**Product**
A self-driving tray delivery robot for hospitals. It carries meals and medicine from the ward kitchen or pharmacy to the rooms, so that staff walk less and enter isolation rooms less often.

**Buyer and volume**
- A specialist maker, selling through dealers; 2,000 a year.
- Dealers' technicians service it on site with hand tools. Battery and main electronics must be reached with the robot standing.

**Load**
- Three levels, 10 kg each, between 450 and 1,050 mm above the floor.
- Two levels take a box 230 mm square and 110 mm high; the third takes one 150 mm square and 70 mm high.
- One-handed loading from behind and from both sides.
- Someone may lean on a tray's edge with 200 N.

**Size and mass**
- At most 550 × 550 mm on the floor and 1,350 mm high; at most 60 kg empty.
- Turns on the spot in a 700 mm passage.

**Driving**
- 1 m/s; ramps of 5 degrees, fully loaded.
- Stops from full speed within 0.5 m on a level floor, loaded.
- Crosses door strips 5 mm high.
- Finds its own way among people, beds and trolleys.

**Safety**
- Emergency stop to IEC 60947-5-5, within a standing person's reach. It cuts the drives; the computers stay on.
- Holds on the ramp without power.
- Staff can push it aside, even with a flat battery.

**Power**
- 10 hours of work on a charge; recharged within 8 hours.
- Uses the dealers' 54.6 V, 3 A charger, by cable or by their dock: two contacts 48 mm apart, 210 mm above the floor, at the rear.

**Environment**
- Indoors, on mopped floors, wiped daily with disinfectant.
- A spilled 0.3 l drink stays on either large level. Larger spills must not reach the electronics.

**Design reasoning**

**1. What the brief asks of the wheels**

I size for 60 kg plus 30 kg of load.
- Ramp: 90 × 9.81 × sin 5° = 77 N. On wheels of 85 mm radius that is 77 × 0.085 / 2 = 3.3 N·m each.
- Stop: 1 m/s within 0.5 m needs 1 m/s², or 90 N.
- Lean: 200 N on a tray's rear rim, on top of the 10 kg loads.

**2. Drive axle in the middle**

The robot must turn in 700 mm. An axle 150 mm behind the middle would put the bumper's nose 404 mm from the turning centre, and so sweep 808 mm. With the axle in the middle, the bumper's corners sweep about 530 mm.

A middle axle needs support at both ends. Two drive wheels and one rear caster would leave nothing ahead of the axle when braking. I use four sprung casters, at 63 mm to each side and 166 mm fore and aft.

**3. Hub motors with brakes inside**

Inline geared motors 100 mm long would leave 115 mm between the wheels' inner faces, which are 315 mm apart. The battery is 122 mm wide. Hub motors leave room for it.
- Each gives 5.5 N·m rated and 12 peak, against 3.3 on the ramp.
- Each has a 5 N·m brake that holds without power. Both together stop 90 kg at (2 × 5 / 0.085) / 90 = 1.3 m/s², in 0.38 m.
- A button on the head lifts the brakes while it is held. With a flat pack, a quarter turn of a key at each side does it.

**4. Both wheels on one shaft**

The drive wheels must follow the floor, yet hold a tall body upright. The damper springs give 12 × (130/80)² = 32 N/mm at the tyre, the casters 29. With independent arms, 20 N sideways at 1.1 m would move the head about 10 mm.

So I clamp both steel arms on one 20 mm C45 shaft. The wheels rise and fall together, and the 360 mm track resists heeling. Under that push, the shaft's twist adds less than 1 mm at the head. Empty, each tyre carries an estimated 80 N, so from about 2 × 80 × 180 / 1,100 = 26 N the tyre on the pushed side lifts and the springs give too. The price is that a 5 mm strip under one wheel heels the body 5/360, or 0.8 degrees.

The wheels travel 7 mm down and 10 up, between rubber buffers. A load of 30 kg lowers the body 294 / (2 × 32 + 4 × 29) = 1.6 mm.

**5. A low, heavy chassis**

- An 8 mm steel bottom plate is the base. Six props lift an 8 mm steel seat above it, under which all four casters hang level.
- The battery lies on this seat, lengthwise from between the wheels toward the rear.
- Four hexagon posts carry an aluminium shelf for the electronics, and four more the top plate.

**6. One column, trays open on three sides**

Corner posts would stand in the way of loading. I put two 20 × 40 slotted aluminium uprights at the front and cantilever the trays rearward from them.

The foot of the column sees 2 × 98 × 0.173 + 200 × 0.358, or about 105 N·m. Even without the gussets, the front foot screw of each upright pulls only about 1.6 kN. Each tray bracket is a 3 mm steel channel, bolted through both uprights. At its bolt holes the lean and the load give about 52 MPa, well under S235's yield. A 3 mm aluminium plate carries the tray out to its sides.

**7. Where a spill goes**

Each large tray holds about 94,700 mm² × 4 mm = 0.38 l above its mat. An upstand along the column is higher than the round rim, so more than that runs off outside. Foam seals shut the gap to the column and the slits round the brackets. The deck's upstand works the same way, and the service door has a sponge seal.

**8. Seeing before touching**

- A lidar looks through a slot in the skirt, over about 220 degrees.
- Three sonars, two low infrared sensors and two depth cameras look ahead for what its flat beam misses.
- A camera in the head reads ceiling labels, because long corridors look alike to a lidar.
- The bumper slides 6 mm, and its switches open after 1.5. At 1.4 m/s² the remaining 4.5 mm stop only 0.11 m/s. It therefore guards creeping speed; at travel speed the sensors must stop the robot.

**9. Energy and the stop circuit**

Electronics take 46 W, brakes 4 and loaded driving 25. Ten hours on nine tenths of the pack need 75 × 10 / 0.9 = 833 Wh. The 54.6 V charger suits 13 cells in series, so I take 48 V, 17.5 Ah: 840 Wh.

The stop button drops a relay that cuts both drives and sets the brakes. The computers are fed from ahead of that relay.

**10. Cables**

There are 20 harnesses. Each motor lead leaves through its axle and has a 110 mm loop to a tie on the pivot bracket, so that the wheel can move. One trunk climbs inside the column, tied at each cross plate. Grommets line the cable holes in shelf and top plate.

**How the pieces are made, at 2,000 a year**

- Skirts, bell, neck, deck, column, trays, head cap and bumper carrier: injection moulded ABS with walls mostly 3 mm thick, drafted, painted for wiping.
- Light ring: polycarbonate. Windows in skirt and neck: moulded acrylic.
- Bumper: compression-moulded EPDM, bonded to its carrier.
- Plates and most brackets: laser-cut, bent where needed, with threads tapped in the sheet or clinch nuts.
- Shell brackets: five a robot, 10,000 a year, so a progressive die.
- Arms: cut from 20 mm plate, ground and milled. Shaft: turned, with each side's flats milled in one set-up so that the arms stand level.
- Mats, tray seals and pads: die cut.
- Bought: hub motors, dampers, casters, battery, driver, computer, sensors, screen, switches.

**Order of assembly**

1. Posts, props, small brackets and bumper switches on the bottom plate.
2. The drive unit, built on the bench, then the seat with its casters, battery box and lidar.
3. The shelf with its electronics, then the base harnesses.
4. Upper posts, top plate and uprights, with the trunk.
5. Light ring, bell with neck, and deck, lowered from above.
6. Cross plates, tray brackets, head, column shells, screen and trays.
7. Bumper, battery, service door, skirts, mats.

**Service on the standing robot**

Two screws free the service door, behind which lie the power board and computer. With the rear skirt (three screws) and the lid (two) off, the battery slides out. The front skirt comes off over the bumper and bares the lidar and control board.

**Check against the brief**

- Three levels of 10 kg, 550 to 934 mm high: met in height and in the tray brackets. The deck's sag is to be worked out; its 3 mm ABS may need ribs.
- Box sizes: met. The least free heights are 132 mm over the large levels and 76 over the deck.
- Loading from three sides: met, as no post stands there.
- Lean of 200 N: met in the bracket for the rear rim; a lean at the sides and the whole column are to be tested.
- Size: met, 500 × 500 mm and about 1,204 high.
- Mass: met on paper. 50 kg is planned and the estimate is nearer 54; to be weighed.
- Turning in 700 mm: met, about 530, and 580 if the base grows to 550.
- 1 m/s and 5 degrees: met in torque, and in speed with 150 / 5.5 × 0.085 = 2.3 m/s. The ramp asks a tyre friction of about 0.3; to be tested on wet floors.
- Stop within 0.5 m: 0.38 m by the brakes, if the tyres grip at about 0.6. That leaves 0.12 s for the brakes to set; both are to be tested.
- 5 mm strips: to be tested. The load sits behind the axle, so the rear casters sink about 2.2 mm and keep 4.8 of their 7; if they strike their stops, they need stiffer springs.
- Finding its way among people, beds and trolleys: not met in reverse, otherwise to be tested. Nothing looks straight behind, so the controller turns it on the spot rather than reverse far, and holds reverse to 0.1 m/s. From that speed the brakes, once they grip, stop it loaded in 0.1² / (2 × 1.3) = 0.004 m. It must still back into the dock, so before release it needs sensing at the rear that stops it for a person but lets it dock. Which sensor tells the two apart is still to be worked out.
- Emergency stop: met in reach, about 1,110 mm up, and circuit, and the button is ordered to IEC 60947-5-5.
- Pushing by hand: met in the release of the brakes. The force is to be measured; if it nears the 56 N that tips the robot at the head, a lower grip is needed.
- Holding on the ramp without power: met in torque, 5 N·m against 3.3 a wheel; the tyres' grip is to be tested.
- 10 hours: not shown. Only 1 % is in hand if it drives loaded all the time, on estimated draws and a new pack; to be tested. If it falls short, the pack must grow or the draw shrink.
- Recharge in 8 hours: 17.5 / 3 = 5.8 hours with the robot switched off, plus the slow end of the charge; to be tested. On the dock it stays on, and 46 W take 0.9 A: 17.5 / 2.1 = 8.3 hours, missed. Computer and screen must sleep there, which isn't in the model yet.
- Charger and dock: met in charger and contacts, 48 mm apart and 210 up; backing in waits for the sensing at the rear.
- Spill of 0.3 l: met standing on a level floor, with no box on the tray. A 230 mm box leaves room for (94,700 − 52,900) × 4 = 0.17 l, and on a ramp or at a start the drink runs over. So the rim must rise, and the buyer be asked what must stay on while driving. Larger spills and disinfectant: to be tested.
- Service access: met for battery, power board, computer and control board. The motor driver hangs under the shelf, close above the battery box; changing it on the standing robot is to be tested, and its mount must change if the screws can't be reached.

**Trade-offs and weak spots**

The model doesn't have the needed changes yet: it still has the narrow caster base, the high levels and head and the low tray rims, and it lacks the sensing at the rear and the sleep on the dock.

- A narrow base under a tall body tips under a steady push. With 50 kg centred, 490 × 0.15 / 1.1 = 67 N at head height does it fore or aft; aslant I estimate 56 N. This one I can't leave so, as an unsteady patient may grab the head: before release the casters must stand farther out, within the brief's 550 mm, and the levels and the head come lower, until the robot passes push and tilt tests, empty and loaded. With 25 mm more reach and the head at 1 m, the 126 mm arm behind those 56 N gives at best 490 × (0.126 + 0.025) / 1 = 74 N; if that fails, the buyer must be asked for a wider base.
- Loaded, it overturns at an estimated 10 degrees rearward. The controller therefore pulls away at no more than 0.3 m/s², which on a ramp of 5 degrees counts as 5 + 1.8 = 6.8 degrees, and brakes no harder than 1.4 m/s².
- A motor lead longer than planned would rub on the edges of the seat, so its sleeve is marked 110 mm from the axle, where the tie grips it.

design.py (build123d, millimetres) builds the pieces and their assembly, and ends with product, the parts list, where each made piece names the folder of its shop programs. Its other words: bodies: what moves as one, the first standing still; joins: how the copies of a body hold; joints: a tree, each at 0 in the pose drawn; stops: copies that meet at the end of a range; loops: pins that close a linkage; followers: pushed along until they touch; rolls: how it runs on the floor; springs: their two ends; order: each copy with the way it comes from, and how far; show: about six seconds of the product at work; along: threaded on before the wire is fixed; carries: the load of its use; yearly: how many are made in a year; spec: the ratings, loads, sizes and flows of such a product; drives: what moves each axis; tools: tool points with their payload; harnesses: wires and cables with their ends, holds and runs, cut to length. Part 1 of 4:

FILE: design.py
"""Tray delivery robot: two sprung hub wheels and four sprung casters under a bell-shaped base, a front column with two trays."""
import functools
import math

from build123d import *


# The front is -y. Bearings round the base are degrees from the front toward +x. A corner is (u, v) or (u, v, radius).
SIDES = (-1, 1)
ON_FLOOR = (Align.CENTER, Align.CENTER, Align.MIN)
HANGING = (Align.CENTER, Align.CENTER, Align.MAX)
CLEAR = {3: 3.4, 4: 4.5, 5: 5.5, 6: 6.6, 8: 9}  # ISO 273 medium
CLINCH = {3: (4.2, 6.3, 1.5), 4: (5.4, 7.9, 2), 5: (6.4, 8.7, 2)}  # self-clinching nuts: hole, body and its height
WALL, DRAFT, SEAM = 3, 1, 0.3

# Skirt
SKIRT_R, BAND_R, RING_Z = 231, 246, 240
SKIRT_TOP = RING_Z - SEAM  # each half slides out from under the light ring
SKIRT = [(SKIRT_R, 32), (SKIRT_R, 92, 2), (243, 99, 4), (243, 105, 4), (238, 113, 8), (238, 150, 8), (242, 157, 6),
         (242, 170, 10), (BAND_R, 182, 10), (BAND_R, 233, 8), (239, SKIRT_TOP, 4), (231, SKIRT_TOP)]
FRONT_HEM = 62  # the front half ends above the bumper, and slides off over it
SLOT_FLOOR, SLOT_ROOF, SLOT_DRAFT = 164, 189, 1
SLOT_PLAN = [(62, -128), (270, -54), (270, -270)]  # leaves the lidar 220 degrees
LIDAR_GAP_W, LIDAR_GAP_R = 132, 208
POD_R, POD_HALF, POD_Z, POD_SEAM = 238, 197, (68, 98), (91.5, 92.5)
RED_X, RED_Z = (124, 186), (72, 90)
SONAR_BEARINGS, SONAR_Z, SONAR_PITCH, SONAR_HOLE = (-38, 0, 38), 211, 26, 14
RIM_SCREW_R, RIM_BEARINGS, RIM_POST_D = 218, (22, 52), 7.1
FOOT_BEARINGS, FOOT_SCREW_Z = (-116, -64, 64, 116, 180), 72
PANEL_BEARING, PANEL_R, PANEL_Z, PANEL_X = -143, 236, 207, 20  # switch panel, beside the battery's way out
DOCK_X, DOCK_Y, DOCK_Z, DOCK_D = 24, 224, 210, 14  # above the battery's way out
KEY_NOTCH_HALF, KEY_NOTCH_Z = 17, (67, 107)  # in the seam of the halves, round each brake's release key

# Bumper: the carrier's inner face is three arcs a side. It reports a touch at creeping speed; at travel speed lidar, cameras and sonars stop the robot.
BUMPER_SIDE, BUMPER_FRONT, BUMPER_ARC, BUMPER_CORNER, BUMPER_END = 238, 242, 330, 175, 6
BUMPER_Z, BUMPER_T, LIP_TOP, LIP_W = (22, 54), 9, 57.5, 7
BUMPER_TRAVEL = 6  # then the carrier's wall lies against the bottom plate's edge
TONGUE, LUG_X, LUG_Y = (24, 11), 124, -167  # a tongue's width and its reach past the guide
GUIDES, GUIDE_D, GUIDE_LENGTH = [(-180, -126), (0, -208), (180, -126)], 8, 20
RETURN_X, RETURN_Z, RETURN_FITTED, RETURN_FREE, RETURN_D, RETURN_WIRE = 136, 48, 22, 28, 9.5, 0.8
SWITCH_X, SWITCH_Y, SWITCH_HOLES = 161, LUG_Y + 28, (-8.5, 1)  # at the corners, so that a push on a flank trips them too

# Light ring, bell, neck and deck
BELL_FOOT, BELL_TOP, NECK_TOP = 254, 438, 493
LIGHT_R, LIGHT_BORE, FLANGE_TOP, LIGHT_ARC = 237, 233, RING_Z + 2.5, 120
STRIP_R, STRIP_Z = 227, (RING_Z + 4, RING_Z + 12)  # the strip's back; its lamps look outward
BELL = [(238, BELL_FOOT), (225, 318, 450), (170, BELL_TOP)]
DOOR_HALF, DOOR_TOP, DOOR_LEAN, DOOR_SEAM, DOOR_RIB_R = 100, 400, 12, 2.2, 180  # service door in the back of the bell
DOOR_SCREW_Y, DOOR_SCREW_Z = 211, 268
DOOR_FLANGE, DOOR_SEAL_W, DOOR_SEAL_T = 6.6, 5.4, 3  # the seam squeezes the seal by a good quarter
NECK = [(170, BELL_TOP), (163, 462, 80), (161, NECK_TOP)]
NECK_EYE_Z, NECK_EYE = 465, (26, 28, 8)
NECK_WING = [(19, 458, 9), (46, 450, 40), (72, 450, 13), (72, 478, 11), (44, 478, 40), (19, 473, 8)]
NECK_TAB_R, NECK_BEARINGS = 146, (-150, -70, 70, 150)
DECK_R, DECK_TOP_R, DECK_Z, DECK_LIP = 175, 140, 548, 5
DECK_WELLS = [(-105, -20), (105, -20), (-55, 100), (55, 100)]
DECK_UPSTAND = 13  # behind the cover's foot and higher than the lip, so that a spill runs off outside
MAT_T, LENS_T = 2, 1.5

# Column: a flared foot, a slight bow, and a curl over the top
COLUMN_FOOT, COLUMN_HALF, COLUMN_EDGE, SIDE_DRAFT = 505, 119.5, 9, 0.6
NARROW, NARROW_FROM = 2.4, 830
COLUMN_WAIST, COLUMN_FLARE, FLARE_RUN, COLUMN_BOW = 161, 11, 20, 24
CROWN_FOOT, CROWN_FACE, CROWN_TOP = 48, 24, 4
CURL_Z, CURL_R = 1032, 165
CURL_Y = CURL_R - COLUMN_WAIST - COLUMN_BOW
BACK_Y, HOOD_END, SCREEN_TILT = -80, (35, 1198), 45  # depths
BACK = [(BACK_Y, 470), (BACK_Y, 1096, 70), (HOOD_END[0] + 95, HOOD_END[1] - 95, 5), (HOOD_END[0] - 10, HOOD_END[1] + 10)]
BEZEL = [(-156, 172, 993, 1108, 28), (-187, 166, 997, 1104, 27), (-206, 140, 1031, 1093, 20)]  # y, width, bottom, top, corner
FACE, FACE_Z = (130, 52, 16), 1062
EYES_X, EYES_AT, EYE_D, EYE_TILT = (-28, 1, 27), (-195.4, 1012), 12, 30  # projector, colour and infrared lens of the depth camera
SKY_Y, SKY_Z, SKY_D = 6, 1196, 46
CAP, CAP_DEPTH, CAP_DOWN = (192, 166, 24), 32, 103  # length and depth
CAP_SCREWS = [(s * 80, v) for s in SIDES for v in (44, 68)]
SCREEN_V, SCREEN_PICTURE, SCREEN_BACK = -22, (154, 86), 16  # 7 inch panel
SCREEN_EARS = [(s * 87, SCREEN_V + v) for s in SIDES for v in (-34, 34)]
STOP_V, STOP_HOLE, SOCKET_HOLE, RELEASE_X = 56, 22.3, 16.2, -48  # IEC 60947-5-1 panel holes
HATCH, HATCH_V, TAIL_SCREWS = (100, 34, 6), -44, [(-48, 2), (48, 2)]

# Trays
TRAY_R, TRAY_Y, TRAY_LEVELS, TRAY_RIM, TRAY_LIP = 185, 58, (709, 938), 13, 6  # the dish holds 0.38 l above its mat
TRAY_UPSTAND, TRAY_UPSTAND_HALF = 8, 114  # along the column, so that a larger spill runs off over the round rim
TRAY_RIBS, TRAY_PLATE_T, TRAY_PLATE_INSET = 16, 3, 19  # the ribs end so far under the rim, on an aluminium plate
TRAY_SEAL_T, TRAY_GAP, TRAY_SEAL_LAND = 4, 2.5, 8  # the tray squeezes the seal against the cover
TRAY_SCREWS = [(s * 48, y) for s in SIDES for y in (-90, 90)]
BRACKET_T, BRACKET_DEPTH, BRACKET_END, BRACKET_PLAY = 3, 56, 175, 0.2
BRACKET_DROP = TRAY_RIBS + TRAY_PLATE_T
BRACKET_LEVELS = [z - BRACKET_DROP for z in TRAY_LEVELS]

# Chassis
PLATE_R, PLATE_Z, PLATE_T = 226, 30, 8
FLOOR_Z = PLATE_Z + PLATE_T
SEAT_Z, SEAT_T = 85, 8
SEAT_TOP = SEAT_Z + SEAT_T
REAR_PROPS, FRONT_PROPS = [(s * 76, y) for s in SIDES for y in (36, 103)], [(s * 45, -104) for s in SIDES]
PROPS = REAR_PROPS + FRONT_PROPS
SHELF_TOP, SHELF_T = RING_Z - WALL, 5
SHELF_Z = SHELF_TOP - SHELF_T
TOP_R, TOP_FACE, TOP_T = 154, NECK_TOP - WALL, 8
TOP_Z = TOP_FACE - TOP_T
POST_FLATS, POST_THREAD, STUD, POSTS = 19, 18, 35, [(s * x, y) for s in SIDES for x, y in ((88, -102), (100, 92))]
SHEET = 2  # small brackets
BRACKET_R = 211
GROMMET_HOLE, GROMMET_BORE = 28, 22
FRONT_GROMMETS, BRAKE_GROMMETS, REAR_GROMMET = [(s * 56, -86) for s in SIDES], [(s * 104, 56) for s in SIDES], (0, 195)
SHELF_GROMMETS, TRUNK_HOLE = [*FRONT_GROMMETS, *BRAKE_GROMMETS, REAR_GROMMET], (0, -88)

# Wheels and suspension. The body stands on four sprung casters. The drive wheels ride on two sprung arms that are clamped to one shaft:
# they rise and fall together, and so follow the floor while their whole track holds the body against heeling.
WHEEL_R, WHEEL_W, TRACK = 85, 45, 360
AXLE_D, AXLE_FLATS, AXLE_THREAD, AXLE_END = 15, 12, 12, 114
ARM_X, ARM_STOCK, ARM_W, ARM_SWING = 136, 20, 19.6, (-4.9, 7.2)
PIVOT, DAMPER_FOOT, DAMPER_HEAD = (-80, 62), (50, WHEEL_R), (50, 198)
ARM_TOP, ARM_UNDER, FORK_W, FORK_START, FORK_R = 5, -20, 10, 38, 4.5  # from the axle; top and underside lie likewise about the pivot
CLAMP_T, CLAMP_W, CLAMP_HALF, CLAMP_SCREWS = 12, 19, 23, (-15, 15)  # a cap lies on the flat of the axle or of the shaft, 1 clear of the arm
CHEEK_T, CHEEK_LUG, CHEEK_FEET = 5, 17, [(101, y) for y in (-46, -20, 30)]
SHOULDER, SHAFT_D, PIVOT_D, PIVOT_PLAY, BUSH_D, BUSH_FLANGE, SHAFT_FLOAT = 25, 20, 16, 0.1, 20, 2.5, 0.4  # the play takes up the lean of the bent brackets
CHEEK_X = ARM_X - SHOULDER / 2
WHEEL_TRAVEL, BUFFER_D, BUFFER_H, BUFFER_X = 10, 15, 20, ARM_X + 1
TAB_Y, TAB_Z = -5, WHEEL_R + AXLE_FLATS / 2 + CLAMP_T + WHEEL_TRAVEL + BUFFER_H
COIL_Z, COIL_LENGTH, HELPER_LENGTH = 26, 54, 8  # above the damper's lower eye
CASTER_X, CASTER_Y, CASTER_R, CASTER_TRAIL, CASTER_BOLTS, CASTER_PLATE, CASTER_PLATE_T = 63, 166, 32.5, 16, 45, 60, 3
CASTERS = [(sx * CASTER_X, sy * CASTER_Y) for sy in SIDES for sx in SIDES]
LINK_Y, LINK_SWING = -14, (-5.7, 13.5)  # a caster's wheel goes 3 down and 7 up, at 29 N/mm
CASTER_SPRINGS, CASTER_SPRING_D, CASTER_SPRING_Z = [(s * 21.5, 4) for s in SIDES], 12.5, (28, 51)

# Column frame
UPRIGHT_X, UPRIGHT_Y, UPRIGHT_TOP = 55, -115, 1112  # 20 x 40 profile, slot 6
UPRIGHT_FRONT, UPRIGHT_REAR, UPRIGHT_SIDE, SLOT_LIP = UPRIGHT_Y - 20, UPRIGHT_Y + 20, UPRIGHT_X + 10, 1.8
UPRIGHT_CORES = [(s * UPRIGHT_X, UPRIGHT_Y + y) for s in SIDES for y in (-10, 10)]
BRACKET_BOLTS = [(UPRIGHT_Y + y, z) for y in (-10, 10) for z in (-18, -46)]  # y, z under the bracket's top
RAIL, RAIL_ENDS, RAIL_TAPS, RAIL_THREAD = (12, 20), (-134, 70), (0, 62), 12
GUSSET, GUSSET_HOLE = 40, 28
CROSS_LEVELS, BOSS_X = (590, 745, 900), 28
COVER_LEVELS, SPEAKER_Z = (590, 800, 975), 1010
PEG_D, PEG_LENGTH, PEG_DROP = 4, 20, 7  # spring pins: the slot nuts stand on them, and the cross plates hang on them
FACE_LEG_Y, FACE_POST_X, FACE_POST, FACE_BOARD = -178, 57, 16, (124, 46)
CAMERA, CAMERA_HOLES = (25, 25), 45

# Electrics
BATTERY, PACK_Y, PAD_T, PAD_FITTED = (122, 196, 96), 74, 5, 3.5
PACK_FRONT, LID_Y, LID_Z, LID_H = PACK_Y - BATTERY[1] / 2, PACK_Y + BATTERY[1] / 2 + PAD_FITTED, 152, 50
BOX_HALF, BOX_FRONT, BOX_TOP, LID_SCREWS = BATTERY[0] / 2 + 1, 22, SEAT_TOP + BATTERY[2] + 3, [(s * 75, 0) for s in SIDES]
PACK_SOCKET = (32, BATTERY[1] / 2, 16)
LIDAR_Y, LIDAR_Z, LIDAR_HOLES, LIDAR_FEET = -165, 121, 46, [(s * 20, -106) for s in SIDES]
IR_BEARING, IR_Y, IR_Z, IR_HOLES, IR_BODY = 40, -164, 74, 25.4, (31, 18, 11)
SONAR_BACK, SONAR_FACE, SONAR_SCREW_R, SONAR_SCREW_X = 194, 244.4, 204, 28
NECK_CAMERA_Y, NECK_CAMERA_Z, NECK_BRACKET_SCREWS = -116, 464, [(-20, -132), (20, -132)]
SKY_HOLES, COLLAR, COLLAR_T, COLLAR_FITTED = 40, (16, 26), 4, 3
DRIVER, DRIVER_SCREWS = (97, 150, 31), [(sx * 35, sy * 69) for sx in SIDES for sy in SIDES]
COMPUTER, COMPUTER_Y, COMPUTER_SCREWS = (140, 100, 44), 25, [(sx * 77, sy * 30) for sx in SIDES for sy in SIDES]
PORT_Z, USB_X, LAN_X, SERIAL_X = 18, (-55, -14, 8, 56), 32, -35
FAN_AT, FAN_HOLES = (160, 0), 50  # 60 mm fan
BOARD_T, BOARD_POST = 1.6, 12
POWER_Z, CONTROL_Z = SHELF_Z + BOARD_POST, SHELF_TOP - BOARD_POST
POWER_BOARD, POWER_Y = (170, 94), 130
CONTROL_BOARD, CONTROL_Y = (120, 66), -144  # it hangs under the shelf, behind the front skirt
RESISTOR_AT, RESISTOR_SCREWS = (-152, 78), [(s * 11.5, s * 19.85) for s in SIDES]
POWER_PLUGS = {"J1": (-4, 37), "J2": (21, 23), "J3": (-27.5, 37), "J4": (45, 37), "J5": (76, -20), "J6": (-77, 4), "J7": (-77, -23), "J8": (64, 37),
               "J9": (-68, -41), "J10": (68, -41), "J11": (-51, 36), "J12": (-80, 27)}
CONTROL_PLUGS = {"J1": (-36, -26), "J2": (0, -26), "J3": (-16, -26), "J4": (-44, 20), "J5": (0, 20), "J6": (44, 20), "J7": (-50, -14), "J8": (24, -26), "J9": (40, -26),
                 "J10": (50, -14)}
LINK_NETS = ["+5V", "GND", "ENABLE", "STOP_SENSE", "PACK_SENSE", "DRIVE_SENSE", "CHARGER_SENSE", "LIFT", "DUMP_SENSE"]  # between the two boards


def outline(corners, plane=Plane.XY):
    """A closed sketch through the corners, each rounded by its radius."""
    with BuildSketch(plane) as sketch:
        Polygon(*[c[:2] for c in corners], align=None)
        for c in corners:
            if len(c) > 2 and c[2] > 0:
                fillet(sketch.vertices().sort_by_distance((c[0], c[1], 0))[0], c[2])
    return sketch.sketch


def pierced(face, *holes):
    """A flat sketch less round holes, given as (spots, diameter)."""
    with BuildSketch() as sketch:
        add(face)
        for spots, d in holes:
            with Locations(*spots):
                Circle(d / 2, mode=Mode.SUBTRACT)
    return sketch.sketch


def parallel(corners, d):
    """The line that runs d to the left of an open row of corners."""
    ways = [Vector(b[0] - a[0], b[1] - a[1]).normalized() for a, b in zip(corners, corners[1:])]
    out = []
    for c, a, b in zip(corners, ways[:1] + ways, ways + ways[-1:]):
        shift = Vector(-a.Y - b.Y, a.X + b.X) * (d / (1 + a.dot(b)))
        radius = c[2] - math.copysign(1, a.cross(b).Z) * d if len(c) > 2 else 0
        out.append((c[0] + shift.X, c[1] + shift.Y, radius))
    return out


def band(corners, t, plane):
    """The section of a wall or bent sheet: t thick, to the left of the corners."""
    return outline(list(corners) + parallel(corners, t)[::-1], plane)


def both_sides(half):
    return list(half) + [(-c[0], *c[1:]) for c in half[::-1]]


def turned(corners):
    """A body of revolution about z, from corners (r, z)."""
    with BuildPart() as p:
        revolve(outline(corners, Plane.XZ), Axis.Z)
    return p.part


def polar(r, bearing):
    return r * math.sin(math.radians(bearing)), -r * math.cos(math.radians(bearing))


def facing(point, way):
    """A place whose z looks along way."""
    return Plane(origin=point, x_dir=AFT if way[0] else ACROSS, z_dir=way).location


def square(pitch):
    return [(sx * pitch / 2, sy * pitch / 2) for sx in SIDES for sy in SIDES]


def board_holes(size):
    return [(sx * (size[0] / 2 - 5), sy * (size[1] / 2 - 5)) for sx in SIDES for sy in SIDES]


UP, DOWN, FORE, AFT, ACROSS = (0, 0, 1), (0, 0, -1), (0, -1, 0), (0, 1, 0), (1, 0, 0)
HEAD = Pos(0, *HOOD_END) * Rot(-SCREEN_TILT, 0, 0) * Pos(0, CAP_DOWN, 0)  # on the hood's sloping end; y runs down the slope
EYES = Pos(0, *EYES_AT) * Rot(90 + EYE_TILT, 0, 0)  # on the bezel's lower slope; z looks out
FACE_CAMERA = EYES * Pos(0, 0, -CAMERA[1] - 5)
RIM_SCREWS = [(sx * polar(RIM_SCREW_R, b)[0], sy * polar(RIM_SCREW_R, b)[1]) for sy in (1, -1) for sx in SIDES for b in RIM_BEARINGS]


# ---------------------------------------------------------------- skin

@functools.cache
def skirt_body(inset, pod=False):
    """The skirt's outer body, or what lies inset under its surface, open above and below."""
    line = parallel(SKIRT, inset)
    low, high = SKIRT[0][1] - 10 * bool(inset), SKIRT_TOP + 10 * bool(inset)
    ends = [(line[-1][0], SKIRT_TOP - 0.6 * inset), (line[-1][0], high)] if inset else line[-1:]
    with BuildPart() as p:
        add(turned([(0, low), (line[0][0], low), *line[1:-1], *ends, (0, high)]))
        if pod:
            add(sensor_pod(inset))
    return p.part


def sensor_pod(inset):
    """The raised panel low on the front that carries the red windows."""
    with BuildPart() as p:
        add(turned([(220, POD_Z[0] - 4 + inset), (POD_R - inset, POD_Z[0] + inset), (POD_R - inset, POD_Z[1] + inset), (220, POD_Z[1] + inset)]))
        extrude(outline(both_sides([(POD_HALF - inset - 8, -250), (POD_HALF - inset + 3, -80)])), amount=SKIRT_TOP, mode=Mode.INTERSECT)
    return p.part


def lidar_slot(grow=0):
    """The wedge that the lidar looks through."""
    rise = math.tan(math.radians(SLOT_DRAFT))
    with BuildPart() as p:
        extrude(outline(both_sides([(x, y + grow) for x, y in SLOT_PLAN])), amount=SKIRT_TOP)
        side = [(y, SLOT_FLOOR - grow + (y + 245) * rise) for y in (-280, 0)] + [(y, SLOT_ROOF + grow - (y + 245) * rise) for y in (0, -280)]
        extrude(outline(side, Plane.YZ), amount=300, both=True, mode=Mode.INTERSECT)
    return p.part


def lidar_gap():
    """The opening in the slot's floor and back wall in which the lidar stands."""
    with BuildPart() as p:
        extrude(outline(both_sides([(LIDAR_GAP_W / 2, -220), (LIDAR_GAP_W / 2 + 2, -110)]), Plane.XY.offset(SLOT_FLOOR - 10)), amount=SLOT_ROOF - SLOT_FLOOR + 7.5)
        Cylinder(LIDAR_GAP_R, SKIRT_TOP, align=ON_FLOOR, mode=Mode.INTERSECT)
    return p.part


def rim_lugs(drop=0):
    """Four forks of a skirt half that slide over the shelf and round the light ring's standoffs, drafted underneath"""
    notch = RIM_POST_D / 2 + 0.6
    fork = outline(both_sides([(12, -50), (9.5, 5, 2), (notch + 0.7, 5, 2), (notch, -notch, 4)]))
    with BuildPart() as p:
        for x, y in [polar(RIM_SCREW_R, b) for b in RIM_BEARINGS]:
            lug = extrude(Pos(x, y, SKIRT_TOP) * fork, amount=3 * WALL, dir=DOWN, mode=Mode.PRIVATE)
            shelf_edge = -math.sqrt(PLATE_R ** 2 - (x - 11) ** 2)
            add(split(lug, bisect_by=Plane(Pos(0, shelf_edge, SHELF_TOP - drop) * Rot(0.6, 0, 0)), mode=Mode.PRIVATE))
        mirror(about=Plane.YZ)
        add(skirt_body(WALL / 3) + Cylinder(SKIRT[-2][0] - 2, SKIRT_TOP, align=ON_FLOOR, mode=Mode.PRIVATE), mode=Mode.INTERSECT)
    return p.part


RED_WINDOWS = [Pos(0, 0, sum(RED_Z) / 2) * Rot(0, turn, 0) for turn in (180, 0)]


def red_opening(wider=0, higher=0):
    """The outline of a red window, drafted toward the front. Its origin is level with its middle."""
    with BuildPart() as p:
        with BuildSketch(Plane.XZ.offset(125)):
            with Locations((sum(RED_X) / 2, 0)):
                RectangleRounded(RED_X[1] - RED_X[0] + 1 + wider, RED_Z[1] - RED_Z[0] + 1 + higher, 3 + higher / 2)
        extrude(amount=85, taper=0.6)
    return p.part


def key_notch():
    """The opening at each side in which a release key rides up and down with its wheel, drafted from the seam"""
    low, high = KEY_NOTCH_Z
    with BuildPart() as p:
        extrude(outline([(0, low - 0.3), (0, high + 0.3), (-KEY_NOTCH_HALF, high, 10), (-KEY_NOTCH_HALF, low, 10)], Plane.YZ), amount=BAND_R + 4, both=True)
    return p.part


def skirt_half(front):
    """A half of the skirt as it leaves the mould, lying toward -y."""
    with BuildPart() as room:
        add(skirt_body(WALL, front))
        if front:
            add(lidar_slot(WALL), mode=Mode.SUBTRACT)
    with BuildPart() as p:
        add(skirt_body(0, front))
        if front:
            add(lidar_slot(), mode=Mode.SUBTRACT)
            add(lidar_gap(), mode=Mode.SUBTRACT)
        add(room.part, mode=Mode.SUBTRACT)
        split(bisect_by=Plane.XZ.offset(SEAM), keep=Keep.TOP)
        add(key_notch(), mode=Mode.SUBTRACT)
        add(rim_lugs())
        if front:
            with Locations(*RED_WINDOWS):
                add(red_opening(), mode=Mode.SUBTRACT)
            add(tube(2 * POD_R - 1.2, 2 * POD_R + 2, *POD_SEAM), mode=Mode.SUBTRACT)
            split(bisect_by=Plane.XY.offset(FRONT_HEM), keep=Keep.TOP)
        else:
            with BuildSketch(Plane.XZ.offset(100)):
                with Locations((-polar(BAND_R - WALL, PANEL_BEARING)[0], PANEL_Z)):
                    RectangleRounded(62, 30, 5)  # switch panel
                with Locations(*[(s * DOCK_X, DOCK_Z) for s in SIDES]):
                    Circle(DOCK_D / 2 + 1)
            extrude(amount=160, mode=Mode.SUBTRACT)
    return p.part


def skirt_holes(front):
    """Place and diameter of each hole that is drilled in a skirt half."""
    holes = [(Rot(0, 0, b if front else b - 180) * facing((0, -SKIRT_R, FOOT_SCREW_Z), FORE), CLEAR[4]) for b in FOOT_BEARINGS if (abs(b) < 90) == front]
    if front:
        holes += [(Rot(0, 0, b) * facing((s * SONAR_PITCH / 2, -BAND_R, SONAR_Z), FORE), SONAR_HOLE) for b in SONAR_BEARINGS for s in SIDES]
    return holes


def drilled(shell, holes, depth=7):
    with BuildPart() as p:
        add(shell)
        for d in {d for _, d in holes}:
            with Locations(*[place for place, size in holes if size == d]):
                Hole(d / 2, depth)
    return p.part


def make_front_skirt():
    return drilled(skirt_half(True), skirt_holes(True))


def make_rear_skirt():
    return drilled(skirt_half(False), skirt_holes(False))


def bumper_plan(grow=0):
    """The plan of the carrier's inner face: arcs ahead and at the sides, blended at the corners."""
    with BuildSketch() as plan:
        with Locations((0, BUMPER_ARC - BUMPER_FRONT)):
            Circle(BUMPER_ARC + grow)
        for s in SIDES:
            with Locations(Location((s * (BUMPER_ARC - BUMPER_SIDE), 0), 90)):
                Circle(BUMPER_ARC + grow, mode=Mode.INTERSECT)
        with Locations((0, BUMPER_END)):
            Rectangle(600, 300, align=(Align.CENTER, Align.MAX), mode=Mode.INTERSECT)
        fillet(plan.vertices().sort_by(Axis.Y)[:2], BUMPER_CORNER + grow)
    return plan.sketch


def round_bumper(section):
    """A section (outward, z) swept round the bumper's plan."""
    arcs = bumper_plan().edges().filter_by(GeomType.CIRCLE)
    start = Vector(arcs.vertices().group_by(Axis.Y)[-1].sort_by(Axis.X)[-1])
    out = (start - Vector(BUMPER_SIDE - BUMPER_ARC, 0)).normalized()
    with BuildPart() as p:
        sweep(outline(section, Plane(origin=start, x_dir=out, z_dir=out.cross(Vector(UP)))), Wire(arcs))
    return p.part


def make_bumper():
    low, high = BUMPER_Z
    inner, outer = WALL + 0.1, WALL + BUMPER_T
    return round_bumper([(inner - 0.1, low), (outer, low, 6), (outer, high, 4), (inner + 0.4, high)])


def carrier_moulding():
    """An angle whose ledge closes the gap to the skirt. Under the skirt it has three slotted tongues, and a lug at each corner for spring and switch."""
    (low, high), (width, reach), ends = BUMPER_Z, TONGUE, (Align.MIN, Align.CENTER)
    (_, front), (x, y) = GUIDES[1:]
    with BuildPart() as p:
        with BuildSketch(Plane.XY.offset(high)):
            add(bumper_plan(WALL))
            Circle(SKIRT_R + 1, mode=Mode.SUBTRACT)
            with Locations(Location((0, front + reach), -90), Pos(x - reach, y - BUMPER_TRAVEL / 2), Pos(LUG_X, LUG_Y + 1 - width / 2)):
                Rectangle(60, width, align=ends)
            for spot, play in ((GUIDES[1], 0.5), (GUIDES[2], 1.6)):  # longer than the travel, which spares the screws; the outer ones let it slew
                with Locations(Pos(*spot) * Pos(0, GUIDE_D / 2 + 0.05)):
                    RectangleRounded(GUIDE_D + play, GUIDE_D + BUMPER_TRAVEL + 0.7, GUIDE_D / 2, align=(Align.CENTER, Align.MAX), mode=Mode.SUBTRACT)
        extrude(amount=LIP_TOP - high)
        with BuildSketch(Plane.XY.offset(high)):  # the lug, and runners on the bottom plate
            with Locations(Pos(0, front + reach - 2), Location((x - reach + 2, y - BUMPER_TRAVEL / 2), 90)):
                Rectangle(width - 2, 2.4)
            with Locations((LUG_X + 1, LUG_Y - WALL / 2)):
                Rectangle(80, WALL + 0.1, align=ends)
        extrude(amount=FLOOR_Z + 0.05 - high, taper=0.6)
        extrude(bumper_plan(WALL / 2), amount=LIP_TOP, mode=Mode.INTERSECT)
        split(bisect_by=Plane.YZ)
        mirror(about=Plane.YZ)
        add(round_bumper([(0.2, low), (WALL, low), (WALL + 0.4, high), (LIP_W, high), (LIP_W - 0.1, LIP_TOP, 2), (-0.2, LIP_TOP), (-0.2, high)]))
    return p.part


def carrier_holes():
    return [(facing((s * RETURN_X, LUG_Y, RETURN_Z), AFT), CLEAR[4]) for s in SIDES]


def make_bumper_carrier():
    return drilled(carrier_moulding(), carrier_holes())


def make_red_window():
    """A pane that fills the opening flush, with a lap behind the wall at each end."""
    layer = lambda outer, inner: turned([(POD_R - inner, -20), (POD_R - outer, -20), (POD_R - outer, 20), (POD_R - inner, 20)])
    with BuildPart() as p:
        add(layer(0, WALL + 1) & red_opening(-0.3, -0.3))
        add(layer(WALL + 0.1, WALL + LENS_T) & red_opening(10, 0.7))
        add(layer(LENS_T, 2 * WALL) & red_opening(-3.3, -3.3), mode=Mode.SUBTRACT)
    return p.part


def light_arc(section, arc):
    """A section (r, z) led round the front of the light ring."""
    with BuildPart() as p:
        revolve(Rot(0, 0, -90 - arc / 2) * outline(section, Plane.XZ), Axis.Z, arc)
    return p.part


def make_light_ring():
    shoulder = BELL_FOOT - 0.8  # the bell hangs from the top plate; the spigot only centres it
    with BuildPart() as p:
        add(turned([(RIM_SCREW_R - 7, RING_Z), (LIGHT_R + 0.3, RING_Z), (LIGHT_R, shoulder), (234.5, shoulder), (234.2, shoulder + 2.6),
                    (LIGHT_BORE + 0.2, shoulder + 2.6), (LIGHT_BORE, FLANGE_TOP, 0.5), (RIM_SCREW_R - 6.9, FLANGE_TOP)]))
        add(light_arc([(STRIP_R - 1.9, RING_Z + 1), (STRIP_R + 0.1, RING_Z + 1), (STRIP_R - 0.1, shoulder), (STRIP_R - 1.7, shoulder)], LIGHT_ARC + 1))  # carries the strip
        with Locations(*[(x, y, FLANGE_TOP) for x, y in RIM_SCREWS]):
            Hole(CLEAR[4] / 2, 4)
    return p.part


def bell_wall():
    inner = parallel(BELL, WALL)
    lip = [(166.6, BELL_TOP), (165.2, BELL_TOP + 5), (163.4, BELL_TOP + 5), (164.4, BELL_TOP - 2), (168.4, BELL_TOP - 3.7)]  # centres the neck
    return turned([*BELL[:2], (*BELL[2], 1), *lip, inner[1], (BELL[0][0] - WALL, BELL_FOOT)])


def door_opening(seam=0, draft=DRAFT):
    """The service door's outline, drafted so that it leaves rearward"""
    low, top, half = BELL_FOOT - 10 * bool(seam), DOOR_TOP + seam, DOOR_HALF + seam * math.tan(math.radians(45 - DOOR_LEAN / 2))
    side = [(half + (top - low) * math.tan(math.radians(DOOR_LEAN)), low, 3), (half, top, 15 + seam)]
    with BuildPart() as p:
        with BuildSketch(Plane.XZ.offset(-240)):
            add(outline(both_sides(side)))
        extrude(amount=100, taper=draft)
    return p.part


def make_bell():
    r, z = DOOR_RIB_R, DOOR_TOP
    with BuildPart() as rib:  # backs the door's upper edge
        add(turned([(r - 1.6, z - 4), (r, z - 4), (r + 0.2, z + 11), (r - 1.9, z + 14)]))
        extrude(outline(both_sides([(69, z - 5), (71, z + 15)]), Plane.XZ), amount=200, dir=AFT, mode=Mode.INTERSECT)
    with BuildPart() as p:
        add(bell_wall())
        add(door_opening(DOOR_SEAM), mode=Mode.SUBTRACT)
        add(rib.part)
    return p.part


DOOR_FEET = [(x, y) for x, y in RIM_SCREWS if y > 0 and abs(x) < DOOR_HALF]
DOOR_WELLS = [facing((x, DOOR_SCREW_Y, DOOR_SCREW_Z), AFT) for x, _ in DOOR_FEET]


def door_rim(outer, inner, depth):
    """What lies between two outlines along the door's top and sides, to a depth under the bell's surface."""
    with BuildPart() as p:
        add(turned([*BELL, *parallel(BELL, depth)[::-1]]) & outer)
        add(inner, mode=Mode.SUBTRACT)
        split(bisect_by=Plane.XY.offset(BELL_FOOT + 4), keep=Keep.TOP)
    return p.part


def make_service_door():
    """Opens the room over the shelf: fuses, power board, computer, fan and their plugs"""
    with BuildPart() as p:
        with Locations(*DOOR_WELLS):
            add(cover_well())
        add(turned([(0, BELL_FOOT), *parallel(BELL, WALL / 3), (0, BELL_TOP)]), mode=Mode.INTERSECT)
        add(bell_wall() & door_opening())
        add(door_rim(door_opening(), door_opening(-WALL - 0.5, -DRAFT / 2), DOOR_FLANGE))  # carries the seal
        with Locations(*DOOR_WELLS):
            add(cover_well(WALL), mode=Mode.SUBTRACT)
            Hole(CLEAR[4] / 2, 5)
    return p.part


def make_door_seal():
    """A sponge strip round the door's top and sides, drawn unsqueezed: what runs down the bell stays outside"""
    return door_rim(door_opening(DOOR_SEAL_T), door_opening(), DOOR_SEAL_W)


def neck_windows(grow=0):
    with BuildSketch(Plane.XZ) as windows:
        add(outline(NECK_WING))
        mirror(about=Plane.YZ)
        with Locations((0, NECK_EYE_Z)):
            RectangleRounded(*NECK_EYE)
        if grow:
            offset(amount=grow)
    return windows.sketch


def neck_layer(outer, inner):
    """The ring between two depths under the neck's surface."""
    return turned([(c[0] - outer, *c[1:]) for c in NECK] + [(c[0] - inner, *c[1:]) for c in NECK[::-1]])


def make_neck():
    with BuildPart() as p:
        add(neck_layer(0, WALL))
        chamfer(p.edges().group_by(Axis.Z)[0].sort_by(SortBy.LENGTH)[-1], 0.8)
        extrude(neck_windows(), amount=200, mode=Mode.SUBTRACT)
        with BuildSketch(Plane.XY.offset(TOP_FACE)):  # tabs on the top plate
            with Locations(*[Location(polar(NECK_TAB_R + 6, b), b) for b in NECK_BEARINGS]):
                RectangleRounded(20, 26, 5)
            Circle(NECK[-1][0] - 1, mode=Mode.INTERSECT)
            with Locations(*[polar(NECK_TAB_R, b) for b in NECK_BEARINGS]):
                Circle(CLEAR[4] / 2, mode=Mode.SUBTRACT)
        extrude(amount=WALL)
    return p.part


def make_neck_lens():
    with BuildPart() as lap:  # bonded behind the neck
        add(neck_layer(WALL + 0.1, WALL + LENS_T))
        with BuildSketch(Plane.XZ):
            with Locations((0, NECK_EYE_Z)):
                RectangleRounded(156, 38, 6)
        extrude(amount=200, mode=Mode.INTERSECT)
    with BuildPart() as p:
        add(neck_layer(0.5, WALL + 1))
        extrude(neck_windows(-0.15), amount=200, mode=Mode.INTERSECT)
        add(lap.part)
        add(neck_layer(0.5 + LENS_T, 2 * WALL) & extrude(neck_windows(-0.15 - LENS_T), amount=200, mode=Mode.PRIVATE), mode=Mode.SUBTRACT)
    return p.part


def deck_well(inset=0):
    """A screw well that stands on the top plate"""
    top = DECK_Z + (1 if inset else -1)
    return turned([(0, TOP_FACE + inset), (9 - inset * 0.8, TOP_FACE + inset, 1), (11 - inset * 0.8, top), (0, top)])


UPSTAND_Y = BACK_Y - WALL - SEAM


def deck_opening():
    """The room for the column's foot; between the column's side walls the deck runs on to its upstand."""
    outer, inner = COLUMN_HALF + SEAM, COLUMN_HALF - WALL - 1
    plan = [(outer, BACK_Y - 120), (outer, BACK_Y + SEAM), (inner, BACK_Y + SEAM), (inner, UPSTAND_Y - WALL - 1)]
    with BuildPart() as p:
        extrude(outline(both_sides(plan), Plane.XY.offset(COLUMN_FOOT - SEAM)), amount=60, taper=-0.5)
    return p.part


def deck_upstand():
    """Closes the dish from lip to lip"""
    low, high = DECK_Z - WALL, DECK_Z + DECK_UPSTAND
    with BuildPart() as p:
        extrude(outline([(UPSTAND_Y, low), (UPSTAND_Y - 0.3, high), (UPSTAND_Y - 2.1, high), (UPSTAND_Y - 2.4, low)], Plane.YZ), amount=DECK_R, both=True)
        add(turned([(0, low + 1), (DECK_TOP_R - 3, low + 1), (DECK_TOP_R - 1.8, DECK_Z + 3), (DECK_TOP_R - 2.2, high), (0, high)]), mode=Mode.INTERSECT)
    return p.part


def make_deck():
    lip = DECK_Z + DECK_LIP
    with BuildPart() as p:
        add(turned([(DECK_R - WALL, NECK_TOP), (DECK_R, NECK_TOP), (DECK_R - 0.4, 501, 6), (DECK_TOP_R, lip, 1.5), (DECK_TOP_R - 3, lip, 1), (DECK_TOP_R - 4, DECK_Z, 0.5),
                    (0, DECK_Z), (0, DECK_Z - WALL), (DECK_TOP_R - 2.2, DECK_Z - WALL), (DECK_TOP_R - 1.5, DECK_Z + 1), (DECK_TOP_R - 0.5, DECK_Z + 1),
                    (DECK_R - 3.4, 500.2, 3)]))
        add(deck_opening(), mode=Mode.SUBTRACT)
        add(deck_upstand())
        with Locations(*DECK_WELLS):
            add(deck_well())
            add(deck_well(WALL), mode=Mode.SUBTRACT)
        with Locations(*[(x, y, TOP_FACE) for x, y in DECK_WELLS]):
            Hole(CLEAR[4] / 2, 5)
    return p.part


def column_half(y, z):
    """The column's half width: it grows rearward by its draft, and draws in a little toward the head."""
    head = min(max((z - NARROW_FROM) / (CURL_Z - NARROW_FROM), 0), 1)
    return COLUMN_HALF + (y - BACK_Y) * math.tan(math.radians(SIDE_DRAFT)) - NARROW * (1 - math.cos(math.pi * head)) / 2


def column_section(middle, pitch, crown, depth, inset):
    """The outline across the column: a crowned front, two round edges, flat sides. pitch: 0 on the shaft, 90 on top."""
    inward = Vector(0, math.cos(math.radians(pitch)), -math.sin(math.radians(pitch)))
    at = lambda x, d: Vector(x, *middle) + inward * d
    half, rear = column_half(at(0, crown).Y, middle[1]), column_half(at(0, depth).Y, middle[1]) - inset
    radius = (half ** 2 + crown ** 2) / (2 * crown)
    turn = math.asin((half - COLUMN_EDGE) / (radius - COLUMN_EDGE))
    r, edge = radius - inset, COLUMN_EDGE - inset
    x, d, side = r * math.sin(turn), radius - r * math.cos(turn), radius - (radius - COLUMN_EDGE) * math.cos(turn)
    flank = column_half(at(0, side).Y, middle[1]) - inset
    arm, short = 4 / 3 * r * math.tan(turn / 2), 4 / 3 * edge * math.tan((math.pi / 2 - turn) / 4)
    c, s = math.cos(turn), math.sin(turn)
    edges = [Edge.make_bezier(at(-x, d), at(arm * c - x, d - arm * s), at(x - arm * c, d - arm * s), at(x, d)), Edge.make_line(at(rear, depth), at(-rear, depth))]
    for k in SIDES:
        edges += [Edge.make_bezier(at(k * x, d), at(k * (x + short * c), d + short * s), at(k * flank, side - short), at(k * flank, side)),
                  Edge.make_line(at(k * flank, side), at(k * rear, depth))]
    return Face(Wire(edges))


@functools.cache
def column_body(inset):
    """The column's outer body, or what lies inset under it; it runs on past the foot and the back."""
    sections, past = [], 2 * inset
    for z in (500 - inset, 506, 514, 524, 537, 555, 580, 615, 660, 710, 760, 810, 860, 905, 945, 980, 1008):
        blend = (1 - math.cos(math.pi * (z - COLUMN_FOOT) / (CURL_Z - COLUMN_FOOT))) / 2
        y = -(COLUMN_WAIST + COLUMN_FLARE * math.exp((COLUMN_FOOT - z) / FLARE_RUN) + COLUMN_BOW * blend)
        sections.append(column_section((y, z), 0, CROWN_FOOT + (CROWN_FACE - CROWN_FOOT) * blend, BACK_Y + 15 + past - y, inset))
    depth = BACK_Y + 15 + past + COLUMN_WAIST + COLUMN_BOW
    for k in range(11):
        pitch = k * (90 - DRAFT) / 10
        y, z = CURL_Y - CURL_R * math.cos(math.radians(pitch)), CURL_Z + CURL_R * math.sin(math.radians(pitch))
        sections.append(column_section((y, z), pitch, CROWN_FACE + (CROWN_TOP - CROWN_FACE) * (1 - math.cos(math.pi * k / 10)) / 2, depth, inset))
    sections += [column_section((y + run, z + run * math.tan(math.radians(DRAFT))), pitch, CROWN_TOP, depth, inset) for run in (18, 38, 62, 92, 126, 160 + past)]
    with BuildPart() as p:
        loft(sections)
    return p.part


def bezel_body(inset):
    """The pillow round the face window."""
    with BuildPart() as p:
        for (y, w, low, high, corner), (back, across, under) in zip(BEZEL, ((2, 1, 1), (0.5, 1, 1.1), (1, 0.5, 0.3))):
            with BuildSketch(Plane.XZ.offset(-y - back * inset)):
                low, high = low + under * inset, high - across * inset
                with Locations((0, (low + high) / 2)):
                    RectangleRounded(w - 2 * across * inset, high - low, corner - across * inset)
        loft(ruled=True)
        fillet(p.edges().filter_by(Plane.XZ).group_by(Axis.Y)[1], 10 - inset)
        fillet(p.edges().filter_by(Plane.XZ).group_by(Axis.Y)[0], 6 - inset)
    return p.part


def behind_column():
    """All that lies behind the column's back."""
    with BuildPart() as p:
        corners = [(BACK_Y, 400), *BACK[1:], (BACK[-1][0], 1300), (300, 1300), (300, 400)]
        extrude(outline(corners, Plane.YZ), amount=250, both=True)
    return p.part


def column_bosses(bore=False):
    """Bosses that reach from the front shell to the cross plates, or their cored holes"""
    with BuildPart() as p:
        with Locations(*[facing((s * BOSS_X, UPRIGHT_FRONT - BRACKET_T, z), FORE) for z in CROSS_LEVELS for s in SIDES]):
            add(turned([(0, 0), (2.5, 0), (2.5, 9), (2, 60), (0, 60)] if bore else [(0, 0), (4.5, 0), (5.1, 60), (0, 60)]))
        add(column_body(WALL + SEAM if bore else WALL / 2), mode=Mode.INTERSECT)
    return p.part


def column_moulding():
    with BuildPart() as p:
        add(column_body(0))
        add(bezel_body(0))
        add(column_body(WALL), mode=Mode.SUBTRACT)
        add(bezel_body(WALL), mode=Mode.SUBTRACT)
        add(behind_column(), mode=Mode.SUBTRACT)
        split(bisect_by=Plane.XY.offset(COLUMN_FOOT), keep=Keep.TOP)
        add(column_bosses())
        add(column_bosses(bore=True), mode=Mode.SUBTRACT)
        for less, depth in ((0, LENS_T), (4, 6)):  # rebate and window of the face
            with BuildSketch(Plane.XZ.offset(-BEZEL[-1][0])):
                with Locations((0, FACE_Z)):
                    RectangleRounded(FACE[0] - 2 * less, FACE[1] - 2 * less, FACE[2] - less)
            extrude(amount=-depth, mode=Mode.SUBTRACT)
        with Locations((0, SKY_Y, SKY_Z)):  # rebate and window of the ceiling camera
            Cylinder(SKY_D / 2, 6, align=ON_FLOOR, mode=Mode.SUBTRACT)
            Cylinder(SKY_D / 2 - 4, 12, mode=Mode.SUBTRACT)
    return p.part


def eye_holes():
    return [(EYES * Pos(x, 0, 0), EYE_D) for x in EYES_X]


def make_column_front():
    return drilled(column_moulding(), eye_holes())


def cover_well(inset=0):
    """A screw well of the rear cover or the door; z runs rearward from the face that it bears on"""
    top = BACK_Y - UPRIGHT_REAR + (1 if inset else -1)
    return turned([(0, inset), (9 - inset, inset), (9.6 - inset, top), (0, top)])


COVER_WELLS = [facing((s * UPRIGHT_X, UPRIGHT_REAR, z), AFT) for z in COVER_LEVELS for s in SIDES]


def cover_moulding():
    """The column's back and the underside of its hood"""
    foot = DECK_Z + DECK_LIP + SEAM
    with BuildPart() as p:
        extrude(band([(BACK_Y, foot), *BACK[1:]], WALL, Plane.YZ), amount=130, both=True)
        add(column_body(WALL + SEAM), mode=Mode.INTERSECT)
        with BuildSketch(Plane.XZ.offset(WALL - BACK_Y)):  # ribs
            with Locations(*[(s * x, 790) for s in SIDES for x in (85, 112)]):
                Rectangle(1.8, 450)
        extrude(amount=8, taper=DRAFT)
        with Locations(*COVER_WELLS):
            add(cover_well())
            add(cover_well(WALL), mode=Mode.SUBTRACT)
            Hole(CLEAR[5] / 2, 5)
        with BuildSketch(Plane.XZ.offset(-BACK_Y)):
            for z in BRACKET_LEVELS:  # slits for the tray brackets
                top, outer, inner = z + 1, UPRIGHT_SIDE + BRACKET_T + 1, UPRIGHT_SIDE - 1
                low = top - BRACKET_DEPTH - 2
                add(outline(both_sides([(inner, top - BRACKET_T - 2, 2), (inner, low, 2), (outer, low, 2), (outer, top, 7)])))
            with Locations((0, SPEAKER_Z)), GridLocations(7, 0, 9, 1):  # speaker grille
                SlotOverall(24, 3, rotation=90)
        extrude(amount=WALL, mode=Mode.SUBTRACT)
        with BuildSketch(Plane.XZ):  # hatch for the screen's plugs
            with Locations((0, (HEAD * Pos(0, HATCH_V, -WALL / 2)).position.Z)):
                RectangleRounded(HATCH[0], 28, HATCH[2])
        extrude(amount=-130, mode=Mode.SUBTRACT)
    return p.part


def cover_holes():
    return [(HEAD * Pos(x, v, 0), CLEAR[5]) for x, v in TAIL_SCREWS]


def make_column_cover():
    return drilled(cover_moulding(), cover_holes(), 5)


def cap_body(inset):
    with BuildPart() as p:
        with BuildSketch():
            RectangleRounded(CAP[0] - 2 * inset, CAP[1] - 2 * inset, CAP[2] - inset)
        extrude(amount=CAP_DEPTH - inset, taper=1.5)
        fillet(p.edges().group_by(Axis.Z)[-1], 5 - inset)
    return p.part


def make_head_cap():
    """The housing of the touch screen; its upper edge stands above the hood."""
    with BuildPart() as p:
        add(cap_body(0))
        add(cap_body(2.5), mode=Mode.SUBTRACT)
        with Locations(*CAP_SCREWS):
            add(turned([(2, SHEET), (3.6, SHEET), (3.9, CAP_DEPTH - 2), (1.7, CAP_DEPTH - 2), (2, SHEET + 7)]))
        with BuildSketch(Plane.XY.offset(CAP_DEPTH)):
            with Locations((0, SCREEN_V)):
                RectangleRounded(SCREEN_PICTURE[0] + 2, SCREEN_PICTURE[1] + 2, 2)
            with Locations((0, STOP_V)):
                Circle(STOP_HOLE / 2)
            with Locations((RELEASE_X, STOP_V)):
                Circle(SOCKET_HOLE / 2)
        extrude(amount=-WALL, mode=Mode.SUBTRACT)
    return p.part


def make_screen_back():
    """Closes the head cap and carries the screen"""
    with BuildPart() as p:
        with BuildSketch():
            RectangleRounded(CAP[0] - 5.8, CAP[1] - 5.8, CAP[2] - 2.9)
            with Locations((0, HATCH_V)):
                RectangleRounded(*HATCH, mode=Mode.SUBTRACT)
            for spots, d in ((CAP_SCREWS, CLEAR[3]), (TAIL_SCREWS, CLEAR[5]), (SCREEN_EARS, 4.2)):
                with Locations(*spots):
                    Circle(d / 2, mode=Mode.SUBTRACT)
        extrude(amount=SHEET)
    return p.part


def make_face_lens():
    with BuildPart() as p:
        with BuildSketch():
            RectangleRounded(FACE[0] - 0.5, FACE[1] - 0.5, FACE[2] - 0.25)
        extrude(amount=LENS_T)
    return p.part


def make_top_lens():
    with BuildPart() as p:
        Cylinder(SKY_D / 2 - 0.25, LENS_T, align=ON_FLOOR)
    return p.part


TRAY_FLAT = BACK_Y + TRAY_GAP - TRAY_Y  # where the round tray is cut off behind the column


def tray_body(inset, low, high, lean):
    """A round slab with one flat; its sides draw in upward by lean."""
    with BuildPart() as p:
        add(turned([(0, low), (TRAY_R - inset, low), (TRAY_R - inset - (high - low) * math.tan(math.radians(lean)), high), (0, high)]), rotation=(0, 0, -90))
        split(bisect_by=Plane(Pos(0, TRAY_FLAT + inset, low) * Rot(-90 - lean, 0, 0)))
    return p.part


def tray_upstand():
    with BuildPart() as p:
        extrude(outline(both_sides([(TRAY_UPSTAND_HALF + 1, -TRAY_LIP), (TRAY_UPSTAND_HALF, TRAY_UPSTAND, 5)]), Plane.XZ), amount=TRAY_R)
        add(tray_body(0, -TRAY_RIM, TRAY_UPSTAND + 1, 2), mode=Mode.INTERSECT)
        add(tray_body(WALL, -TRAY_LIP - 1, TRAY_UPSTAND + 1, -DRAFT), mode=Mode.SUBTRACT)
    return p.part

def tray_ribs():
    """A grid inside a ring; all stand on the tray's plate"""
    under, ring = -TRAY_LIP - WALL, TRAY_PLATE_INSET + 0.5
    with BuildPart() as p:
        add(tray_body(ring - 1, -TRAY_RIBS, under, 0))
        add(tray_body(ring + 1.6, -TRAY_RIBS, under, DRAFT), mode=Mode.SUBTRACT)
        for length, width, spots in ((1.8, 2 * TRAY_R, [(x, 0) for x in (-90, -28, 28, 90)]), (2 * TRAY_R, 1.8, [(0, y) for y in (-55, 0, 55, 110)])):
            with BuildSketch(Plane.XY.offset(under)):
                with Locations(*spots):
                    Rectangle(length, width)
            extrude(amount=-TRAY_RIBS - under, taper=DRAFT)
        add(tray_body(ring, -TRAY_RIBS - 1, under + 1, -DRAFT), mode=Mode.INTERSECT)
    return p.part


def make_tray():
    """z = 0 is the top of the rim."""
    under = -TRAY_LIP - WALL
    with BuildPart() as p:
        add(tray_body(0, -TRAY_RIM, 0, 2))
        fillet(p.edges().group_by(Axis.Z)[-1], 1.5)
        add(tray_body(4, -TRAY_LIP, 1, -8), mode=Mode.SUBTRACT)
        add(tray_body(WALL, -TRAY_RIM - 1, under, 2), mode=Mode.SUBTRACT)
        add(tray_upstand())
        add(tray_ribs())
        with Locations(*TRAY_SCREWS):  # bosses for M4 inserts
            add(turned([(2.5, -TRAY_RIBS), (4.5, -TRAY_RIBS), (4.7, under), (2.5, under)]))
    return p.part


def mat(r, flat, t=MAT_T):
    with BuildPart() as p:
        with BuildSketch():
            Circle(r)
            split(bisect_by=Plane.XZ.offset(-flat), keep=Keep.BOTTOM)
        extrude(amount=t)
    return p.part


def make_tray_plate():
    """Carries the tray out to its sides, where someone may lean on it"""
    plate = mat(TRAY_R - TRAY_PLATE_INSET, TRAY_FLAT + TRAY_PLATE_INSET, TRAY_PLATE_T)
    return drilled(plate, [(Pos(*spot), CLEAR[4]) for spot in TRAY_SCREWS])


def round_bracket(grow, corner):
    """Half the outline of a tray bracket's section, grown all round, without its top."""
    inner, low = UPRIGHT_SIDE + BRACKET_PLAY - grow, -BRACKET_DEPTH - grow
    return [(inner, -BRACKET_T - grow, BRACKET_T), (inner, low, corner), (inner + BRACKET_T + 2 * grow, low, corner)]


def tray_seal_rules():
    """The seal's outline and its slit, which grips the bracket by 0.5 a side; y = 0 is the bracket's top."""
    edge, slit, bar = round_bracket(TRAY_SEAL_LAND, 4), round_bracket(-0.5, 0.9), BRACKET_DROP - TRAY_RIM
    edge += [(edge[-1][0], bar, 3), (TRAY_UPSTAND_HALF, bar, 2), (TRAY_UPSTAND_HALF, BRACKET_DROP, 2)]
    return both_sides(edge), both_sides(slit + [(slit[-1][0], -0.5, 2 * BRACKET_T - 0.5)])


def make_tray_seal():
    """Closed-cell foam on the cover: it shuts the gap to the tray, and the slit round the bracket"""
    edge, slit = tray_seal_rules()
    with BuildPart() as p:
        extrude(outline(edge), amount=TRAY_SEAL_T)
        extrude(outline(slit), amount=TRAY_SEAL_T, mode=Mode.SUBTRACT)
    return p.part


TRAY_MAT, DECK_MAT = (TRAY_R - 4.5, TRAY_FLAT + 4.5), (DECK_TOP_R - 5, BACK_Y + 1)


def make_tray_mat():
    return mat(*TRAY_MAT)


def make_deck_mat():
    return mat(*DECK_MAT)


# ---------------------------------------------------------------- chassis and frame
# A hole of a whole metric size is tapped.

def about(centre, spots):
    return [(centre[0] + x, centre[1] + y) for x, y in spots]


def round_base(bearings, spots):
    """The spots, drawn at the front, as they lie at each bearing."""
    return [tuple((Rot(0, 0, b) * Pos(*spot)).position)[:2] for b in bearings for spot in spots]


CHEEK_SCREWS = [(s * x, y) for s in SIDES for x, y in CHEEK_FEET]
SWITCH_SCREWS = [(s * SWITCH_X, SWITCH_Y + y) for s in SIDES for y in SWITCH_HOLES]
RETURN_Y, CORNER_FEET = LUG_Y + RETURN_FITTED, [(s * 11, 12) for s in SIDES]
CORNER_SCREWS = [spot for s in SIDES for spot in about((s * RETURN_X, RETURN_Y), CORNER_FEET)]


def make_bottom_plate():
    sweep_d = 2 * (CASTER_R + CASTER_TRAIL + 3)
    with BuildPart() as p:
        with BuildSketch(mode=Mode.PRIVATE) as blank:
            add(Pos(0, BUMPER_TRAVEL) * bumper_plan())  # the bumper's end stop
            split(bisect_by=Plane.XZ.offset(WHEEL_R / 2))
            Circle(PLATE_R)
            with Locations(*CASTERS):
                Circle(sweep_d / 2, mode=Mode.SUBTRACT)
            with Locations(*[(x * 1.3, y * 1.3) for x, y in CASTERS[2:]]):
                Circle(38, mode=Mode.SUBTRACT)
            with Locations(*[(s * (TRACK / 2 + 24), 0) for s in SIDES]):
                RectangleRounded(102, 164, 8, mode=Mode.SUBTRACT)
        extrude(pierced(blank.sketch, (CHEEK_SCREWS + GUIDES, 6), (SWITCH_SCREWS, 3), (PROPS + POSTS, CLEAR[8]),
                        (CORNER_SCREWS + [(s * BUFFER_X, 0) for s in SIDES] + [polar(BRACKET_R, b) for b in FOOT_BEARINGS], 4)), amount=PLATE_T)
    return p.part


CASTER_SCREWS = [about(centre, square(CASTER_BOLTS)) for centre in CASTERS]
CASTER_END = CASTER_Y + CASTER_PLATE / 2


def make_caster_seat():
    """Carries the four casters, the battery and the lidar; its waist leaves room for the front posts and the motor cables."""
    wide, flange, waist, neck = CASTER_X + CASTER_PLATE / 2 + 2, BOX_HALF + 24, BOX_HALF + SHEET, CASTER_END - CASTER_PLATE - 4
    plan = outline(both_sides([(wide, -CASTER_END, 8), (wide, -neck, 6), (waist, 14 - neck, 6), (waist, BOX_FRONT - 14, 6), (flange, BOX_FRONT - 2, 6),
                               (flange, neck - 16, 6), (wide, neck, 6), (wide, CASTER_END, 8)]))
    with BuildPart() as p:
        extrude(pierced(plan, (sum(CASTER_SCREWS, []), 6), (LIDAR_FEET, 4), (PROPS, CLEAR[8]), ([(0, -28), (0, 76)], 76)), amount=SEAT_T)
    return p.part


POST_DRILL, POST_DEEP = 6.8, POST_THREAD + 4
PROP_LENGTH, LOWER_POST, UPPER_POST = SEAT_Z - FLOOR_Z, SHELF_Z - FLOOR_Z, TOP_Z - SHELF_TOP
DRILL_POINT = math.tan(math.radians(31))


def post(length):
    """Hexagon bar for a spanner, tapped M8 at both ends."""
    r = POST_DRILL / 2
    floor = [(r, length / 2)] if length < 3 * POST_DEEP else [(r, POST_DEEP), (0, POST_DEEP + r * DRILL_POINT)]
    end = [(POST_FLATS / 2 + 2, 2.2), (POST_FLATS / 2 - 0.2, 0), (4.4, 0), (4, 0.4), (4, POST_THREAD), (r, POST_THREAD), *floor]
    far = [(x, length - z) for x, z in end[::-1] if z != length / 2]
    with BuildPart() as p:
        with BuildSketch():
            RegularPolygon(POST_FLATS / 2, 6, major_radius=False)
        extrude(amount=length)
        add(turned(end + far), mode=Mode.INTERSECT)
    return p.part


def make_seat_prop():
    return post(PROP_LENGTH)


def make_lower_post():
    return post(LOWER_POST)


def make_upper_post():
    return post(UPPER_POST)


MOTOR_TIE = (DAMPER_HEAD[0], 160)  # y, z


def make_right_pivot_bracket():
    """Carries the pivot shaft, the damper's head and the upper buffer."""
    inner, t = CHEEK_X - CHEEK_T, CHEEK_T
    (py, pz), (dy, dz) = PIVOT, DAMPER_HEAD
    low, toe, heel, knee = TAB_Z - 2 * t, py + CHEEK_LUG + t, 42, FLOOR_Z + 3 * t
    with BuildPart() as p:
        extrude(band([(91, FLOOR_Z), (CHEEK_X, FLOOR_Z, 2 * t), (CHEEK_X, knee)], t, Plane.XZ.offset(-heel)), amount=heel - toe, dir=FORE)
        extrude(band([(CHEEK_X, low), (CHEEK_X, TAB_Z, t), (BUFFER_X + 11, TAB_Z)], t, Plane.XZ.offset(-TAB_Y)), amount=12, both=True)
        lug = [(py - CHEEK_LUG, pz + 12, 15), (py - CHEEK_LUG, pz - CHEEK_LUG, 15), (py + CHEEK_LUG, pz - CHEEK_LUG, 5), (py + CHEEK_LUG, knee, 2)]
        web = [(toe, knee), (heel, knee), (dy + 18, 84, 10), (dy + 18, dz + 14, 10), (dy - 20, dz + 14, 10), (22, low, 3), (-40, low, 20), *lug]
        extrude(outline(web, Plane.YZ.offset(inner)), amount=t)
        with BuildSketch(Plane.YZ.offset(inner)):
            with Locations((0, WHEEL_R + 2)):
                RectangleRounded(32, 46, 14)  # axle nut and motor cable
            with Locations(PIVOT):
                Circle(BUSH_D / 2)  # reamed H7
            with Locations(DAMPER_HEAD):
                Circle(3)
            with Locations(*[(MOTOR_TIE[0] + s * 6, MOTOR_TIE[1]) for s in SIDES]):
                Circle(3.1)  # bridge for a cable tie
        extrude(amount=t, mode=Mode.SUBTRACT)
        with Locations(*[(x, y, FLOOR_Z) for x, y in CHEEK_FEET]):
            Hole(CLEAR[6] / 2, t + 1)
        with Locations((BUFFER_X, TAB_Y, TAB_Z)):
            Hole(2, t + 1)
    return p.part


def make_left_pivot_bracket():
    with BuildPart() as p:
        mirror(make_right_pivot_bracket(), about=Plane.YZ)
    return p.part
